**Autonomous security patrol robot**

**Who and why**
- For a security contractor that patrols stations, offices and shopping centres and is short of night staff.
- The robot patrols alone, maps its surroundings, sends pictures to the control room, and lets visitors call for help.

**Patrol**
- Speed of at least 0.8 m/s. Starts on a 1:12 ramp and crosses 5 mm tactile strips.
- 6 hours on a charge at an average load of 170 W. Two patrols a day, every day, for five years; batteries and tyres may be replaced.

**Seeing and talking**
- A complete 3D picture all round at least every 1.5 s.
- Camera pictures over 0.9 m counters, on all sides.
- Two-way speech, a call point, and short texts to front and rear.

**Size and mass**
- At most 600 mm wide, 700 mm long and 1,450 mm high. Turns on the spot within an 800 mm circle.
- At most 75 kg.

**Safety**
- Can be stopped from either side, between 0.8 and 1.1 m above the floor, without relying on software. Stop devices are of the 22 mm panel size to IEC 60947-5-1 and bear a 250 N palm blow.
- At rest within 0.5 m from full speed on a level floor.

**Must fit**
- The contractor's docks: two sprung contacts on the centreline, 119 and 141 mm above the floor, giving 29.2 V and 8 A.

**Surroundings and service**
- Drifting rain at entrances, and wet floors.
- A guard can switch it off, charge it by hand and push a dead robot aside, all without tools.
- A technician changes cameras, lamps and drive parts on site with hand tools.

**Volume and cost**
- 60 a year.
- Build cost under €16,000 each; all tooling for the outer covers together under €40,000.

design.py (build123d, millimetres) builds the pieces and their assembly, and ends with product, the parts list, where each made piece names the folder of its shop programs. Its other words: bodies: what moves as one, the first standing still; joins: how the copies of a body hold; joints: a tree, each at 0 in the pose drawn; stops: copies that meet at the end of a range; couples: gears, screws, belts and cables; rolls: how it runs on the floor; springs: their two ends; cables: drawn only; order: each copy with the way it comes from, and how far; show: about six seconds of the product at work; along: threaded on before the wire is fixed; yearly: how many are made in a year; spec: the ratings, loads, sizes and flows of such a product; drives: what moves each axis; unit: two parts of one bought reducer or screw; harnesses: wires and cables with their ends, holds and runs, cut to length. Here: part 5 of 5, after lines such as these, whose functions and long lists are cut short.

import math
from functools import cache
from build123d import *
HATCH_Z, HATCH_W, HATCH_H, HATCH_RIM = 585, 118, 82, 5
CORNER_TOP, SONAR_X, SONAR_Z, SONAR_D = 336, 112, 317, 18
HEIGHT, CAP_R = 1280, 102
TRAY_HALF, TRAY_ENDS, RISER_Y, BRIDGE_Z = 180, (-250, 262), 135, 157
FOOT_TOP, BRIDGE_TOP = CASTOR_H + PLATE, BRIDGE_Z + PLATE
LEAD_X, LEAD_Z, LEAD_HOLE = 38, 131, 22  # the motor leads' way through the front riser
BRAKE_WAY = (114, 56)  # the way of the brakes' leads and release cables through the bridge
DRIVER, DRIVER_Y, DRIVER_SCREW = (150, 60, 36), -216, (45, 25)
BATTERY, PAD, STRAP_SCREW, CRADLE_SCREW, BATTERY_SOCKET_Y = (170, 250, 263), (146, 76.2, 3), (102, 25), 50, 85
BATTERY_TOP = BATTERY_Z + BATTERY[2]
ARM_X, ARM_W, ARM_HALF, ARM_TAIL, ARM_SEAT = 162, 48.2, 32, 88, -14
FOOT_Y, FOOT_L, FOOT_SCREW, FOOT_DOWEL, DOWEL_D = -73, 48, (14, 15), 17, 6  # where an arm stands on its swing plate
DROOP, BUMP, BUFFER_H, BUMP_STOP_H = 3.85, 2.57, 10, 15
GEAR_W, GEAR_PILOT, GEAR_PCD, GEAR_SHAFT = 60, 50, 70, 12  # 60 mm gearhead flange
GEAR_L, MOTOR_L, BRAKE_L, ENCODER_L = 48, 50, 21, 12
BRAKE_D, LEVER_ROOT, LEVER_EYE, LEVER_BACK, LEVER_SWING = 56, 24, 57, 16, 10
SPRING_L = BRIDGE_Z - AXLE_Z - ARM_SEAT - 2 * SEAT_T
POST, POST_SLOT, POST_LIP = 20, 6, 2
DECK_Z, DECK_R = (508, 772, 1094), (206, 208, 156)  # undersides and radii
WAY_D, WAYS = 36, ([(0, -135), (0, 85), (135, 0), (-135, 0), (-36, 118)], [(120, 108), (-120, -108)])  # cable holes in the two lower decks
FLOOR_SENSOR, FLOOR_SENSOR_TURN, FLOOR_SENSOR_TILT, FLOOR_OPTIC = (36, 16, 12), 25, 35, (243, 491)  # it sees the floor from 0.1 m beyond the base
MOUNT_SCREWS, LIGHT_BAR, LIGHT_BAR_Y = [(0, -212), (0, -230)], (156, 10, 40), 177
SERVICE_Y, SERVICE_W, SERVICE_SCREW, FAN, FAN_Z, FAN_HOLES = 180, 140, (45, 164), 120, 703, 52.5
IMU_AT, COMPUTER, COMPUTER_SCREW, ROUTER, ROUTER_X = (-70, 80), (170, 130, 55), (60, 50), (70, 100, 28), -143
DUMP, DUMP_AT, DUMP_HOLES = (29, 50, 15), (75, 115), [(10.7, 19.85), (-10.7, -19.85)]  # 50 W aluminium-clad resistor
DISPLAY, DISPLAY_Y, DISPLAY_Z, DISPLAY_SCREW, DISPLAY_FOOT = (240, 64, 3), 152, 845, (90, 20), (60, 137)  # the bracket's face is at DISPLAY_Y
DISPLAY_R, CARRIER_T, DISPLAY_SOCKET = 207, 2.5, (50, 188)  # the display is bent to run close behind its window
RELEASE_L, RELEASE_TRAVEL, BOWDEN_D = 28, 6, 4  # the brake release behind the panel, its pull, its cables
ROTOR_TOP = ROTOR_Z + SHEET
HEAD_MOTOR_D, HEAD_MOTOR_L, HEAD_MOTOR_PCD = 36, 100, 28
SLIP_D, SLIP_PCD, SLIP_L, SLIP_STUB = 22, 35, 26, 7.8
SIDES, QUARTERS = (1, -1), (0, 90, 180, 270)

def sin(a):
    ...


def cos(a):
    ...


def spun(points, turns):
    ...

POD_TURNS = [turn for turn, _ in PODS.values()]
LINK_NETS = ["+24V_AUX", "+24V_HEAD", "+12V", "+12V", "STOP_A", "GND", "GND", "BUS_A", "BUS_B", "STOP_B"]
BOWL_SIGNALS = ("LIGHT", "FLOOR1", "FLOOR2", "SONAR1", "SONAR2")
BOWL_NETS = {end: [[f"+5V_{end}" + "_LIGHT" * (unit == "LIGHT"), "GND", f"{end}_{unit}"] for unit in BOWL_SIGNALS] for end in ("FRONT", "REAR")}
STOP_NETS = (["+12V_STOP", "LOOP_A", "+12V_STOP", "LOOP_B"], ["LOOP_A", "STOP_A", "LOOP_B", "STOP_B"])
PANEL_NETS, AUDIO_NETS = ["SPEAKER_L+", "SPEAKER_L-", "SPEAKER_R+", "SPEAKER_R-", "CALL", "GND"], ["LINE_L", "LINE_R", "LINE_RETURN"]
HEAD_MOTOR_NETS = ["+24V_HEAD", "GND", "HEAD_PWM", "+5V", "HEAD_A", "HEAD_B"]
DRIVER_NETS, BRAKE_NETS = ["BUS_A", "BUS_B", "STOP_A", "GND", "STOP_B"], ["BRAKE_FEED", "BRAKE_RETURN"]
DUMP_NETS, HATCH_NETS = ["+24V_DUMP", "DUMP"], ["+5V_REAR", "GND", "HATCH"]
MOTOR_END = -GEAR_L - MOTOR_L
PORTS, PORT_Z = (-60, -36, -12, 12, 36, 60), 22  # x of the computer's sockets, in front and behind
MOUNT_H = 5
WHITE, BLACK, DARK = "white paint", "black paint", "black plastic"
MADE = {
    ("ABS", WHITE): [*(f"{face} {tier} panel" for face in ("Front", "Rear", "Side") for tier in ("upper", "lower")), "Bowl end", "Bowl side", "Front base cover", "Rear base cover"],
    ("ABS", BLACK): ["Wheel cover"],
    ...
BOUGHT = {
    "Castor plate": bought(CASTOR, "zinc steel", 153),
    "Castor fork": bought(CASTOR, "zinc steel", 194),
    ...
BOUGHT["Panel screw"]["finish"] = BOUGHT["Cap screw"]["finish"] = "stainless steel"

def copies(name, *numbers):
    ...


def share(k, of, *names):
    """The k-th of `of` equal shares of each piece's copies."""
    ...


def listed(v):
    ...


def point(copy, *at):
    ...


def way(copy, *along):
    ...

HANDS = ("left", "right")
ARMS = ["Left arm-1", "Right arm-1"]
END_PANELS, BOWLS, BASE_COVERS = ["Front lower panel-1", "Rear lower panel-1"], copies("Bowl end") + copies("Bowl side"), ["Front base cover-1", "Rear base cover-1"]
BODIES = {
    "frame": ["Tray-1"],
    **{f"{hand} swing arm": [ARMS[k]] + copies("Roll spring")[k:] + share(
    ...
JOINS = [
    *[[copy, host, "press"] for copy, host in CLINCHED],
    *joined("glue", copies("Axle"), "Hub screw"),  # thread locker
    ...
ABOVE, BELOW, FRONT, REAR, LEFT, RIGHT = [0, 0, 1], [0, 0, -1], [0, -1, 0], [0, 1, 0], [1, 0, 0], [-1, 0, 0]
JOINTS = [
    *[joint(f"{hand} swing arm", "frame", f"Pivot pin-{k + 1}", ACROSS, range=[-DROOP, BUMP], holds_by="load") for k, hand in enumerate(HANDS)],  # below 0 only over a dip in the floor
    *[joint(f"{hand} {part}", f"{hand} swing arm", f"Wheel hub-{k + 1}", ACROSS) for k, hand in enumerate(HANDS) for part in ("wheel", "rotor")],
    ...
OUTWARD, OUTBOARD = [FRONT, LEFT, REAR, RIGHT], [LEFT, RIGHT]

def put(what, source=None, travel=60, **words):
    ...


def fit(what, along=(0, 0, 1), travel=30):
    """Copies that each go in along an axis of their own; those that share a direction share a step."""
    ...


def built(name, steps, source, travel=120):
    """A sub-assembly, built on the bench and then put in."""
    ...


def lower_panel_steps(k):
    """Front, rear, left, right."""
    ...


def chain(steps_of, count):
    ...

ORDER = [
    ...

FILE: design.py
    *lower_panel_steps(0), *lower_panel_steps(1),
    *[put(share(k, 2, "Lower lug screw"), path=[[0, 0, -60], [0, s * 178, 0], [400, 0, 0]]) for k, s in enumerate(SIDES)], *fit(copies("Panel screw")[:4]),
    *lower_panel_steps(2), *lower_panel_steps(3), *fit(copies("Panel screw")[4:]),
    *chain(lambda k: built(f"base cover {k + 1}", [put(BASE_COVERS[k]), *fit(share(k, 2, "Arch lug"))], OUTWARD[2 * k], 350), 2), *fit("Arch screw"),
    *chain(lambda k: built(f"{HANDS[k]} wheel cover", [put(share(k, 2, "Wheel cover")), *fit(share(k, 2, "Wheel cover boss"), BELOW)], OUTBOARD[k]), 2), *fit("Wheel cover screw", travel=60),
    *built("lid", [put("Hatch lid"), put("Hatch magnet", FRONT)], REAR, 60),
]

# ---------------------------------------------------------------- Wiring
# Rails, all from the battery (25.6 V, 29.2 V on charge, 25 A fuse) through the key switch and the power board's shunt:
#   +24V_DRIVE  20 A fuse, both stop relays   wheel driver, which feeds each motor and encoder by its motor harness
#   +24V_HEAD    2 A fuse, both stop relays   head motor with its own driver; its speed input, encoder and index go to the interface board
#   +24V_DUMP    5 A fuse, from +24V_DRIVE    braking resistor: a chopper that lives on the drive rail holds it under 31 V, with the relays open too
#   +24V_PC      5 A fuse                     computer, which feeds the four cameras over USB and both microphones over screened leads of their own
#   +24V_AUX     2 A fuse                     lamps, displays, and the interface board's own 5 V for speakers and call button
#   BRAKE_FEED  +24V_AUX, both brake relays   both brake coils, by their own harness; the controller switches their return
#   +12V         3 A converter                stop loop and relay coils (0.5 A fuse), fan (0.5 A), router (1 A), scanners through the slip ring (1.5 A)
#   +5V          3 A converter                light bars (1 A fuse each), floor sensors, sonars and hatch sensor (0.5 A each end), inertial unit (0.5 A)
# Both chargers (29.2 V, 8 A) join at the key switch's battery stud: they charge a robot that is switched off, and feed none of its loads.
#   DOCK        10 A fuse, ideal diode        charging contacts: they charge a flat battery too, and the battery never makes them live
#   SERVICE     10 A fuse, ideal diode        socket behind the hatch, for a hand charger
# Each stop channel runs through both buttons to a 30 A stop relay, a brake relay and one safe-torque-off input of the wheel driver.
# Either button thus parts the motors from the battery, disables the driver and breaks the brake coils, with no software in the way.
# Before each start the controller tries the channels singly, and charges the drives' capacitors through a resistor.
# The knob behind the hatch lifts both brakes by cable, with or without power, but only while a hand pulls it.
THIN_WIRE, SUPPLY_WIRE, POST_TIES = "AWG26", "AWG24", (430, 335, 240)


def power(ref):
    return {"board": "Power board-1", "ref": ref, "keyed": "numbered label"}


def interface(ref):
    return {"board": "Interface board-1", "ref": ref, "keyed": "numbered label"}


def plug(copy, kind, at, out, row=LEFT, **words):
    """An end on a unit, given in the unit's own frame."""
    return {"on": copy, "by": kind, "at": point(copy, *at), "out": way(copy, *out), "row": way(copy, *row), **({"keyed": "numbered label"} if "JST" in kind else {}), **words}


def port(kind, x, side, **words):
    return plug("Computer-1", kind, (x, side * COMPUTER[1] / 2, PORT_Z), (0, side, 0), **words)


def tie(post, face, z, clear=2.5, along=ABOVE):
    x, y, _ = point(post, *(Vector(face) * (POST / 2 + clear)))
    return {"tie": post, "at": [x, y, z], "along": along}


def mount(n, clear=3, along=REAR):
    copy = f"Tie mount-{n}"
    return {"tie": copy, "at": point(copy, 0, 0, MOUNT_H + clear), "along": way(copy, *along)}


def fork(at, along):
    return {"at": at, "along": along}


def wires(nets, a, b, size=THIN_WIRE, amps=0.05, start=1):
    """Pin to pin, from pin `start` of the first end on."""
    colour = lambda k, net: "black" if net == "GND" else "red" if net[0] == "+" else ("white", "blue", "yellow", "green")[k % 4]
    return [[net, f"{a}.{start + k}", f"{b}.{1 + k}", f"{size} {colour(k, net)}", amps] for k, net in enumerate(nets)]


def harness(name, after, ends, runs, wiring=(), holds=None, cover="sleeve", **words):
    lengths = iter(LENGTHS.get(name, ()))
    runs = [[item for k, step in enumerate(run) for item in ([step, next(lengths, 0)] if isinstance(step, str) and k < len(run) - 1 else [step])] for run in runs]
    return {"name": name, "after": after, "ends": ends, "holds": holds or {}, "runs": [{"via": run, "cover": cover} if cover else run for run in runs], "wires": list(wiring), **words}


def lead(name, after, a, b, via, nets, size=THIN_WIRE, amps=0.05, cover="sleeve"):
    """A harness without branches; `via` lists its points and holds."""
    holds = {f"t{k}": step for k, step in enumerate(via) if isinstance(step, dict)}
    run = ["a", *(f"t{k}" if isinstance(step, dict) else step for k, step in enumerate(via)), "b"]
    if isinstance(nets, str):
        return harness(name, after, {"a": a, "b": b}, [run], (), holds, None, cables=[{"kind": nets, "d": size, "from": "a", "to": "b", "amps": amps}])
    return harness(name, after, {"a": a, "b": b}, [run], wires(nets, "a", "b", size, amps), holds, cover)


def motor_harness(k):
    """The leads leave motor and encoder high up, clear of the roll spring."""
    s, face = SIDES[k], DRIVER[1] / 2
    ends = {
        "p": plug("Wheel driver-1", "Micro-Fit 2x2", (s * (LEAD_X + 10), face, 24), REAR), "motor": plug(f"Motor stator-{k + 1}", "lead", (-s * GEAR_W / 2, 19, MOTOR_END + 8), (-s, 0, 0), ABOVE, pitch=2.4),
        "f": plug("Wheel driver-1", "Micro-Fit 2x4", (s * (LEAD_X - 10), face, 24), REAR), "encoder": plug(f"Wheel encoder-{k + 1}", "lead", (-s * 22 * cos(45), 22 * sin(45), MOTOR_END - BRAKE_L - 6), (-s * cos(45), sin(45), 0), ABOVE, pitch=1),
    }
    runs = [["p", [s * (LEAD_X + 3), -RISER_Y, LEAD_Z], "t", "motor"], ["f", [s * (LEAD_X - 3), -RISER_Y, LEAD_Z], "t"], ["t", "encoder"]]
    wiring = wires(["U", "V", "W"], "p", "motor", "AWG18 silicone", 4.5)
    wiring += wires(["+5V_ENCODER", "GND", "A", "B", "HALL_U", "HALL_V", "HALL_W"], "f", "encoder", "AWG26 flex")
    return harness(f"{HANDS[k].capitalize()} motor", f"E-clip-{k + 1}", ends, runs, wiring, {"t": mount(k + 1, 4)})


def brake_harness():
    (x, y), ends = BRAKE_WAY, {"board": power("J14")}
    for k, (hand, s) in enumerate(zip(HANDS, SIDES)):
        ends[hand] = plug(f"Wheel brake-{k + 1}", "lead", (BRAKE_D / 2 * cos(35), s * BRAKE_D / 2 * sin(35), MOTOR_END - BRAKE_L / 2), (cos(20), s * sin(20), 0), ABOVE, pitch=1.8)
    holds = {**{f"t{k}": tie("Lower post-3", FRONT, z, 2, BELOW) for k, z in enumerate(POST_TIES)}, "m1": mount(13, 2, FRONT), "m2": mount(14, 2, FRONT)}
    runs = [["board", [40, -100, 580], [-105, -20, 578], [-133, 7, 510], "t0", "t1", "t2", [-x, y + 4, BRIDGE_Z], [-x + 4, y + 28, 135], "m1", "m2", "left"], ["m1", "right"]]
    return harness("Brakes", "@lower deck", ends, runs, [w for k, hand in enumerate(HANDS) for w in wires(BRAKE_NETS, "board", hand, "AWG24 silicone", 0.25, 1 + 2 * k)], holds)


def release_cable(k):
    s, brake, (x, y), (u, v) = SIDES[k], f"Wheel brake-{k + 1}", BRAKE_WAY, WAYS[0][-1]
    return {"d": BOWDEN_D, "finish": DARK, "through": [
        ["release knob", point("Release knob-1", -s * 3, 0, -10), FRONT],
        ["frame", point("Release guide-1", -s * 3, 0, -RELEASE_L), FRONT],
        ["frame", [u + s * 3, v, HATCH_Z - 40], BELOW],
        ["frame", [u + s * 3, v, DECK_Z[0] - 5], BELOW],
        *[["frame", [20, y - 6, 440], LEFT]] * (s > 0),
        ["frame", [s * x, y - 6, BATTERY_TOP - 15], BELOW],
        ["frame", [s * x, y - 3, BRIDGE_TOP + 5], BELOW],
        [f"{HANDS[k]} swing arm", point(brake, LEVER_EYE, 0, MOTOR_END), way(brake, *BELOW)],
        [f"{HANDS[k]} brake lever", point(brake, LEVER_EYE, 0, MOTOR_END - LEVER_BACK + 1), way(brake, *BELOW)],
    ]}


def microphone_harness():
    """Each capsule has a screened lead straight to the computer's microphone input; the screen is its only return."""
    ends = {"jack": port("jack 3", PORTS[-2], -1, keyed="pink plug and socket"), **{f"m{n}": plug(f"Microphone-{n}", "solder", (0, 0, -4.5), BELOW, pitch=3) for n in (1, 2)}}
    holds = {"t": tie("Upper post-2", FRONT, 1035, 2.5)}
    runs = [["jack", [34, -112, 822], [45, -80, 870], [66, -88, 960], [72, -104, 1005], "t", "m1"], ["t", [45, -98, 1052], [0, -95, 1040], [-60, -108, 1055], "m2"]]
    leads = [
        {"kind": "1x0.08 screened microphone cable", "d": 1.6, "from": "jack", "to": f"m{n}", "cores": [[f"MIC_{n}", str(n), "1", "white", 0.001], ["MIC_SCREEN", "3", "2", "black", 0.001]]} for n in (1, 2)
    ]
    return harness("Microphones", "@upper panel 1", ends, runs, (), holds, None, cables=leads)


def bowl_harness(k):
    s, face, split = SIDES[k], ("FRONT", "REAR")[k], 455
    ends = {"board": power(("J7", "J8")[k]), "LIGHT": plug(f"Light bar-{k + 1}", "JST PH 3", (0, LIGHT_BAR[1] / 2, -30), REAR)}
    holds = {"y": fork([0, -s * 128, split], BELOW)}
    runs = [["board", *([[10, -110, 560], [0, -135, 510]], [[-15, 55, 560], [-7, 82, 510]])[k], "y", [0, -s * 145, split - 15], "LIGHT"]]
    for n, x in ((1, s), (2, -s)):
        ends[f"FLOOR{n}"] = plug(f"Floor sensor-{2 * k + n}", "JST GH 3", (0, -FLOOR_SENSOR[1] / 2, FLOOR_SENSOR[2] / 2), FRONT)
        ends[f"SONAR{n}"] = plug(f"Sonar-{2 * k + n}", "JST GH 3", (0, SONAR_D / 2 + 1.5, -11), REAR)
        holds[f"t{n}"] = tie(f"Lower post-{3 - x - k}", [0, -s, 0], 415, 1.6, BELOW)
        runs += [["y", [x * 35, -s * 128, split - 18], f"FLOOR{n}"], ["y", [x * 40, -s * 120, split - 15], [x * 95, -s * 102, 438], f"t{n}", [x * 100, -s * 112, 375], f"SONAR{n}"]]
    wiring = [w for n, unit in enumerate(BOWL_SIGNALS) for w in wires(BOWL_NETS[face][n], "board", unit, amps=0.05 if n else 0.6, start=1 + 3 * n)]
    return harness(f"{face.capitalize()} bowl", "@lower deck", ends, runs, wiring, holds)


def lamp_plug(k):
    return plug(f"Lamp-{k + 1}", "JST PH 2", (0, 0, 0), BELOW)


def display_harness(k):
    s, face, post = SIDES[k], ("FRONT", "REAR")[k], f"Upper post-{2 - k}"
    ends = {"board": interface(("J2", "J3")[k]), "lamp": lamp_plug(2 * k), "display": plug(f"Display-{k + 1}", "JST PH 3", (DISPLAY_SOCKET[0], -DISPLAY_SOCKET[1], DISPLAY_Z), REAR)}
    holds = {"t1": tie(post, [0, -s, 0], 850), "t2": tie(post, [0, -s, 0], 997, 1.5)}
    runs = [["board", [112, -s * 100, 820], "t1", "t2", [40, -s * 108, 1015], "lamp"], ["t1", [55, -s * 115, 872], [s * DISPLAY_SOCKET[0], -s * DISPLAY_Y, DISPLAY_Z], "display"]]
    wiring = wires(["+24V_AUX", f"{face}_LAMP"], "board", "lamp", amps=0.13) + wires(["+24V_AUX", "GND", f"{face}_TEXT"], "board", "display", amps=0.2, start=3)
    return harness(f"{face.capitalize()} lamp and display", "@top deck", ends, runs, wiring, holds)


def stop_harness(k):
    s = SIDES[k]
    ends = {"board": interface(("J4", "J5")[k]), "lamp": lamp_plug(2 * k + 1), "stop": plug(f"Stop switch-{k + 1}", "ferrule", (0, 0, -36), BELOW, pitch=4)}
    holds = {"t": tie(f"Upper post-{1 + 3 * k}", [0, -s, 0], 905), **({"m1": mount(8, 2.5), "m2": mount(9, 2.5)} if k else {})}
    runs = [["board", *([[108, -60, 835], [108, -120, 825], "m1", "m2", [-105, -115, 835], [-103, -72, 865]] if k else []), "t", [s * 92, s * 30, 950], "stop"], ["t", [s * 96, s * 48, 950], [s * 104, s * 18, 1008], "lamp"]]
    wiring = wires(["+24V_AUX", f"{HANDS[k].upper()}_LAMP"], "board", "lamp", amps=0.13) + wires(STOP_NETS[k], "board", "stop", SUPPLY_WIRE, 0.1, 3)
    return harness(f"{HANDS[k].capitalize()} lamp and stop", "@top deck", ends, runs, wiring, holds)


def camera_lead(k):
    s = SIDES[k // 2]
    post, face, z, x = (("Upper post-4", "Upper post-1")[k // 2], [s, 0, 0], 930, -12) if k % 2 == 0 else (("Upper post-2", "Upper post-3")[k // 2], [0, s, 0], 910, 12)
    top = [[-s * 12, -s * 88, 1068], [-s * 30, -s * 104, 1040], [-s * 55, -s * 100, 990]] if k % 2 == 0 else [[s * 82, -s * 20, 1055], [s * 85, -s * 60, 960]]
    via = [*top, tie(post, face, z, 2, BELOW), *[[s * 66, -s * 68, 875]] * (k % 2), [s * 3 * x, -s * 98, 850], [s * x, -s * 116, 818]]
    return lead(f"Camera {k + 1}", "@top deck", plug(f"Camera-{k + 1}", "USB-C", (0, 0, 0), BELOW), port("USB-A", s * x, -s), via, "USB cable", 3.2, 0.3)


def scanner_lead(k):
    (x, y), (u, v) = spun([(0, -16), (0, -50)], POD_TURNS[k : k + 1])
    hub = plug("Network hub-1", "JST PH 6", (x, y, 16), ABOVE, [y, -x, 0])
    return lead(f"Scanner {k + 1}", "Network hub screw-1", plug(f"Scanner-{k + 1}", "lead", (0, 8, 0), BELOW, pitch=1), hub, [listed((u, v, 1195))], ETHERNET, amps=0.33, cover="twisted")


ETHERNET, BUS = ["+12V_SCAN", "GND", "TX+", "TX-", "RX+", "RX-"], ["BUS_A", "BUS_B", "GND"]
STUDS = [plug("Main switch-1", "ring M6", (s * 13, 0, -30), (0, s, 0), BELOW) for s in SIDES]
PANEL_UNITS = {"s1": ("Speaker-1", -5.5), "s2": ("Speaker-2", -5.5), "call": ("Call switch-1", -36)}
LENGTHS = {  # free lengths of each harness, run by run
    "Main supply": [97, 180, 130, 230, 190],
    "Drive supply": [275, 96, 96, 108, 140],
    "Driver bus": [405, 96, 96, 105, 140],
    "Brakes": [445, 96, 96, 180, 70, 110, 115],
    "Dump resistor": [80],
    "Hatch sensor": [250],
    "Service charging": [205, 105],
    "Charging": [220, 96, 96, 108, 150, 64, 75],
    "Left motor": [95, 92, 95, 105],
    "Right motor": [95, 92, 95, 105],
    "Front bowl": [165, 80, 140, 143, 120, 140, 143, 120],
    "Rear bowl": [190, 80, 140, 143, 120, 140, 143, 120],
    "Front lamp and display": [105, 148, 110, 135],
    "Rear lamp and display": [105, 148, 110, 205],
    "Left lamp and stop": [165, 120, 160],
    "Right lamp and stop": [195, 125, 170, 120, 160],
    "Fan": [205, 52],
    "Inertial unit": [105],
    "Board link": [210, 56, 215],
    "Computer supply": [90, 96, 195],
    "Computer bus": [215],
    "Computer audio": [230],
    "Router supply": [190, 125, 135],
    "Router network": [155],
    "Camera 1": [195, 180],
    "Camera 2": [205, 195],
    "Camera 3": [195, 180],
    "Camera 4": [205, 195],
    "Front panel": [225, 70, 95, 150],
    "Microphones": [285, 70, 215],
    "Head motor": [195],
    "Head index": [140, 115, 130],
    "Slip ring": [70, 195, 215],
    "Rotor": [115],
    **{f"Scanner {n}": [135] for n in (1, 2, 3)},
}
HARNESSES = [
    harness(
        "Main supply", "Gate screw-1", {"board": power("J1"), "charge": power("J13"), "pack": plug("Battery-1", "XT90", (0, BATTERY_SOCKET_Y, BATTERY[2] - 8), ABOVE), "load": STUDS[0], "line": STUDS[1]},
        [["pack", [0, 85, 510], "y", [-10, 50, 605], "board"], ["y", [0, 100, 562], [13, 125, 540], "line"], ["board", [-15, 45, 630], [-13, 125, 628], "load"], ["charge", [24, 10, 590], [8, 65, 572], "y"]],
        [[net, a, b, f"AWG12 silicone {colour}", 15] for net, a, b, colour in (("GND", "board.1", "pack.1", "black"), ("+BATTERY", "pack.2", "line.1", "red"), ("+24V_IN", "board.2", "load.1", "red"))]
        + [["+BATTERY", "charge.1", "line.1", "AWG12 silicone orange", 8]],
        {"y": fork([0, 85, 528], ABOVE)}, None,
    ),
    lead(
        "Drive supply", "@lower deck", power("J2"), plug("Wheel driver-1", "XT60", (DRIVER[0] / 2, 0, 22), LEFT, REAR),
        [[105, 12, 590], [137, -5, 510], *[tie("Lower post-2", REAR, z, 5, BELOW) for z in POST_TIES], [130, -76, 195], mount(4, 5, FRONT), [118, -205, 135]],
        ["GND", "+24V_DRIVE"], "AWG12 silicone", 10,
    ),
    lead(
        "Driver bus", "@lower deck", power("J4"), plug("Wheel driver-1", "JST XH 5", (-DRIVER[0] / 2, 0, 22), RIGHT, REAR),
        [[20, -80, 570], [-105, -35, 565], [-135, 0, 510], *[tie("Lower post-4", REAR, z, 2.5, BELOW) for z in POST_TIES], [-128, -78, 195], mount(5, 2.5, FRONT), [-105, -208, 133]],
        DRIVER_NETS, SUPPLY_WIRE, 0.05, "twisted",
    ),
    brake_harness(),
    lead("Dump resistor", "@lower deck", power("J15"), plug("Dump resistor-1", "lead", (0, -DUMP[1] / 2, 8), FRONT, pitch=3), [], DUMP_NETS, "AWG20 silicone", 2),
    lead("Hatch sensor", "@lower deck", power("J11"), plug("Hatch sensor-1", "lead", (0, 0, -28), BELOW, pitch=1), [[-45, 62, 610], [20, 95, 612]], HATCH_NETS),
    lead("Service charging", "@lower deck", power("J12"), plug("Charge socket-1", "solder", (0, 0, -11), BELOW, pitch=6), [[62, -10, 575], [42, 60, 550], mount(12, 3.5)], ["GND", "SERVICE"], "AWG16 silicone", 8),
    harness(
        "Charging", "@lower deck", {"board": power("J3"), **{f"c{k}": plug(f"Charging contact-{k}", "ring M5", (0, 0, 0), RIGHT, BELOW) for k in (1, 2)}},
        [["board", [110, -12, 562], [132, 7, 510], "t0", "t1", "t2", [129, 76, 195], "t3", [90, 165, 150], "t4", "c1"], ["t4", "c2"]],
        [["GND", "board.1", "c1.1", "AWG16 silicone black", 8], ["DOCK", "board.2", "c2.1", "AWG16 silicone red", 8]],
        {**{f"t{k}": tie("Lower post-1", FRONT, z, 3.5, BELOW) for k, z in enumerate(POST_TIES)}, "t3": mount(6, 3.5), "t4": mount(3, 3.5)},
    ),
    *[make(k) for make in (motor_harness, bowl_harness, display_harness, stop_harness) for k in (0, 1)],
    lead("Fan", "@lower deck", power("J9"), plug("Fan frame-1", "lead", (45, FAN / 2, 6), REAR, pitch=1.5), [[-45, 70, 555], [-55, 155, 545], mount(7, 2)], ["+12V_FAN", "GND"], SUPPLY_WIRE, 0.25),
    lead("Inertial unit", "@lower deck", power("J10"), plug("Inertial unit-1", "JST PH 4", (20, 0, 7), LEFT, REAR), [[-55, 48, 548], [-32, 72, 528]], ["+5V_IMU", "GND", "SDA", "SCL"]),
    lead(
        "Board link", "@middle deck", power("J6"), interface("J1"),
        [[90, -20, 600], tie("Middle post-1", RIGHT, 650, 4), tie("Middle post-1", RIGHT, 705, 4), [120, 108, 773], [135, 85, 835]], LINK_NETS, "AWG22", 1,
    ),
    lead(
        "Computer supply", "@middle deck", power("J5"), port("pluggable 3.81 2", PORTS[0], -1),
        [tie("Middle post-4", LEFT, 610), tie("Middle post-4", LEFT, 705), [-120, -108, 773], [-95, -116, 808]], ["+24V_PC", "GND"], "AWG20", 2.5,
    ),
    lead("Computer bus", "@middle deck", interface("J11"), port("pluggable 3.81 3", PORTS[-1], 1), [[125, 45, 840], [64, 60, 842], [60, 92, 820]], BUS, cover="twisted"),
    lead("Computer audio", "@middle deck", interface("J12"), port("jack 3", PORTS[-1], -1, keyed="green plug and socket"), [[135, -48, 840], [64, -58, 842], [60, -104, 818]], AUDIO_NETS, cover="twisted"),
    lead(
        "Router supply", "@middle deck", interface("J10"), plug("Router-1", "Micro-Fit 2x1", (15, ROUTER[1] / 2, 14), REAR),
        [[104, 55, 835], [104, 120, 828], mount(11, 2, FRONT), mount(10, 2, FRONT), [-122, 105, 812]], ["+12V_ROUTER", "GND"], SUPPLY_WIRE, 0.5,
    ),
    lead("Router network", "@middle deck", plug("Router-1", "RJ45", (-15, ROUTER[1] / 2, 14), REAR), port("RJ45", PORTS[0], 1), [[-110, 125, 795]], "Cat6", 3.8),
    *map(camera_lead, range(4)),
    harness(
        "Front panel", "@upper panel 1", {"board": interface("J6"), **{name: plug(copy, "solder", (0, 0, z), BELOW, pitch=3) for name, (copy, z) in PANEL_UNITS.items()}},
        [["board", [125, -100, 830], [100, -110, 880], [55, -108, 905], "y", "call"], ["y", "s1"], ["y", [0, -112, 990], "s2"]],
        [w for k, name in enumerate(PANEL_UNITS) for w in wires(PANEL_NETS[2 * k : 2 * k + 2], "board", name, amps=0.3 if k < 2 else 0.01, start=1 + 2 * k)],
        {"y": fork([25, -110, 935], ABOVE)}, "twisted",
    ),
    microphone_harness(),
    lead("Head motor", "@top deck", interface("J7"), plug("Head motor-1", "JST PH 6", (0, 0, -HEAD_MOTOR_L), BELOW), [[95, 36, 860], [25, 58, 880]], HEAD_MOTOR_NETS, SUPPLY_WIRE, 0.8),
    lead(
        "Head index", "@top deck", interface("J8"), plug("Index sensor-1", "lead", (0, 0, -28), BELOW, pitch=1),
        [[92, -50, 845], [70, -70, 858], tie("Upper post-2", RIGHT, 895, 1.6), tie("Upper post-2", RIGHT, 1005, 1.6), [60, -72, 1040], [20, -58, 1045]], ["+5V", "GND", "INDEX"],
    ),
    harness(
        "Slip ring", "@top deck", {"ring": plug("Slip ring-1", "lead", (0, 0, -2.4), BELOW, pitch=1.3), "board": interface("J9"), "lan": port("RJ45", PORTS[1], -1)},
        [["ring", "y", [60, -20, 870], "board"], ["y", [-20, -60, 875], [-44, -112, 822], "lan"]],
        wires(ETHERNET[:2], "ring", "board", SUPPLY_WIRE, 1.1) + [[net, f"ring.{3 + k}", f"lan.{pin}", "AWG28 white", 0.02] for k, (net, pin) in enumerate(zip(ETHERNET[2:], (1, 2, 3, 6)))],
        {"y": fork([0, -5, 940], BELOW)}, "twisted",
    ),

    lead("Rotor", "Network hub-1", plug("Slip ring rotor-1", "lead", (0, 0, SLIP_L + 8), ABOVE, pitch=1.2), plug("Network hub-1", "JST PH 6", (0, 0, 0), BELOW), [[0, 0, ROTOR_TOP], [8, 0, ROTOR_TOP + 18]], ETHERNET, SUPPLY_WIRE, 1.1, "twisted"),
    *map(scanner_lead, range(3)),
]

product = {
    "name": "Security patrol robot",
    "yearly": 60,
    "pieces": {**{name: {"folder": name.lower().replace(" ", "_"), "material": material, "finish": finish} for (material, finish), names in MADE.items() for name in names}, **BOUGHT},
    "bodies": BODIES,
    "joins": JOINS,
    "joints": JOINTS,
    "stops": [{"joint": f"{HANDS[k]} swing arm", "at": at, "between": [arm, f"{stop}-{k + 1}"]} for k, arm in enumerate(ARMS) for at, stop in ((BUMP, "Bump stop"), (-DROOP, "Buffer"))],
    "springs": [
        *[{"copy": f"Spring-{k + 1}", "from": [f"{hand} swing arm", point(f"Spring-{k + 1}")], "to": ["frame", point(f"Spring-{k + 1}", 0, 0, SPRING_L)]} for k, hand in enumerate(HANDS)],
        {"copy": "Roll spring-1", "from": ["left swing arm", point("Roll spring-1", ARM_X, FOOT_Y, 0)], "to": ["right swing arm", point("Roll spring-1", -ARM_X, FOOT_Y, 0)]},
    ],
    "couples": [
        *[{"follows": f"{hand} rotor", "drive": f"{hand} wheel", "ratio": 30, "between": share(k, 2, "Motor rotor", "Gearhead shaft"), "unit": True} for k, hand in enumerate(HANDS)],
        {"follows": "head pinion", "drive": "head", "between": ["Motor pulley-1", "Head pulley-1"], "belt": "Belt-1"},
        *[{"follows": f"{hand} brake lever", "drive": "release knob", "ratio": LEVER_SWING / RELEASE_TRAVEL, "cable": True} for hand in HANDS],
    ],
    "drives": [
        *[{"joint": f"{hand} wheel", "by": share(k, 2, "Motor stator", "Motor rotor"), "rated": 5, "peak": 15, "speed": 570, "brake": True} for k, hand in enumerate(HANDS)],
        {"joint": "head", "by": ["Head motor-1", "Head motor shaft-1"], "rated": 0.5, "peak": 1.2, "speed": 360},
        {"joint": "fan rotor", "by": ["Fan frame-1", "Fan rotor-1"], "rated": 0.005, "peak": 0.01, "speed": 12000},
    ],
    "rolls": {"along": FRONT, "wheels": [[f"{hand} wheel", f"Tread-{k + 1}"] for k, hand in enumerate(HANDS)] + [[f"castor wheel {n}", f"Castor wheel-{n}"] for n in range(1, 5)]},
    "cables": [release_cable(k) for k in (0, 1)],
    "harnesses": HARNESSES,
    "order": ORDER,
    "show": [
        {"light": True, "seconds": 0.5},
        {"move": {"head": 360}, "seconds": 1.5, "steady": True},
        {"move": {"head": 1080, "roll": 900}, "seconds": 3, "steady": True},
        {"move": {"head": 1440}, "seconds": 1.5, "steady": True},
    ],
    "spec": {
        "size": [None, None, HEIGHT], "grams": 68000, "volts": 25.6, "watts": 170, "run_hours": 6,  # the mass is an estimate, between 63 and 73 kg
        "loads": [{"on": "Stop switch-1", "newtons": 250, "way": RIGHT}],  # a palm on a stop button
    },
}
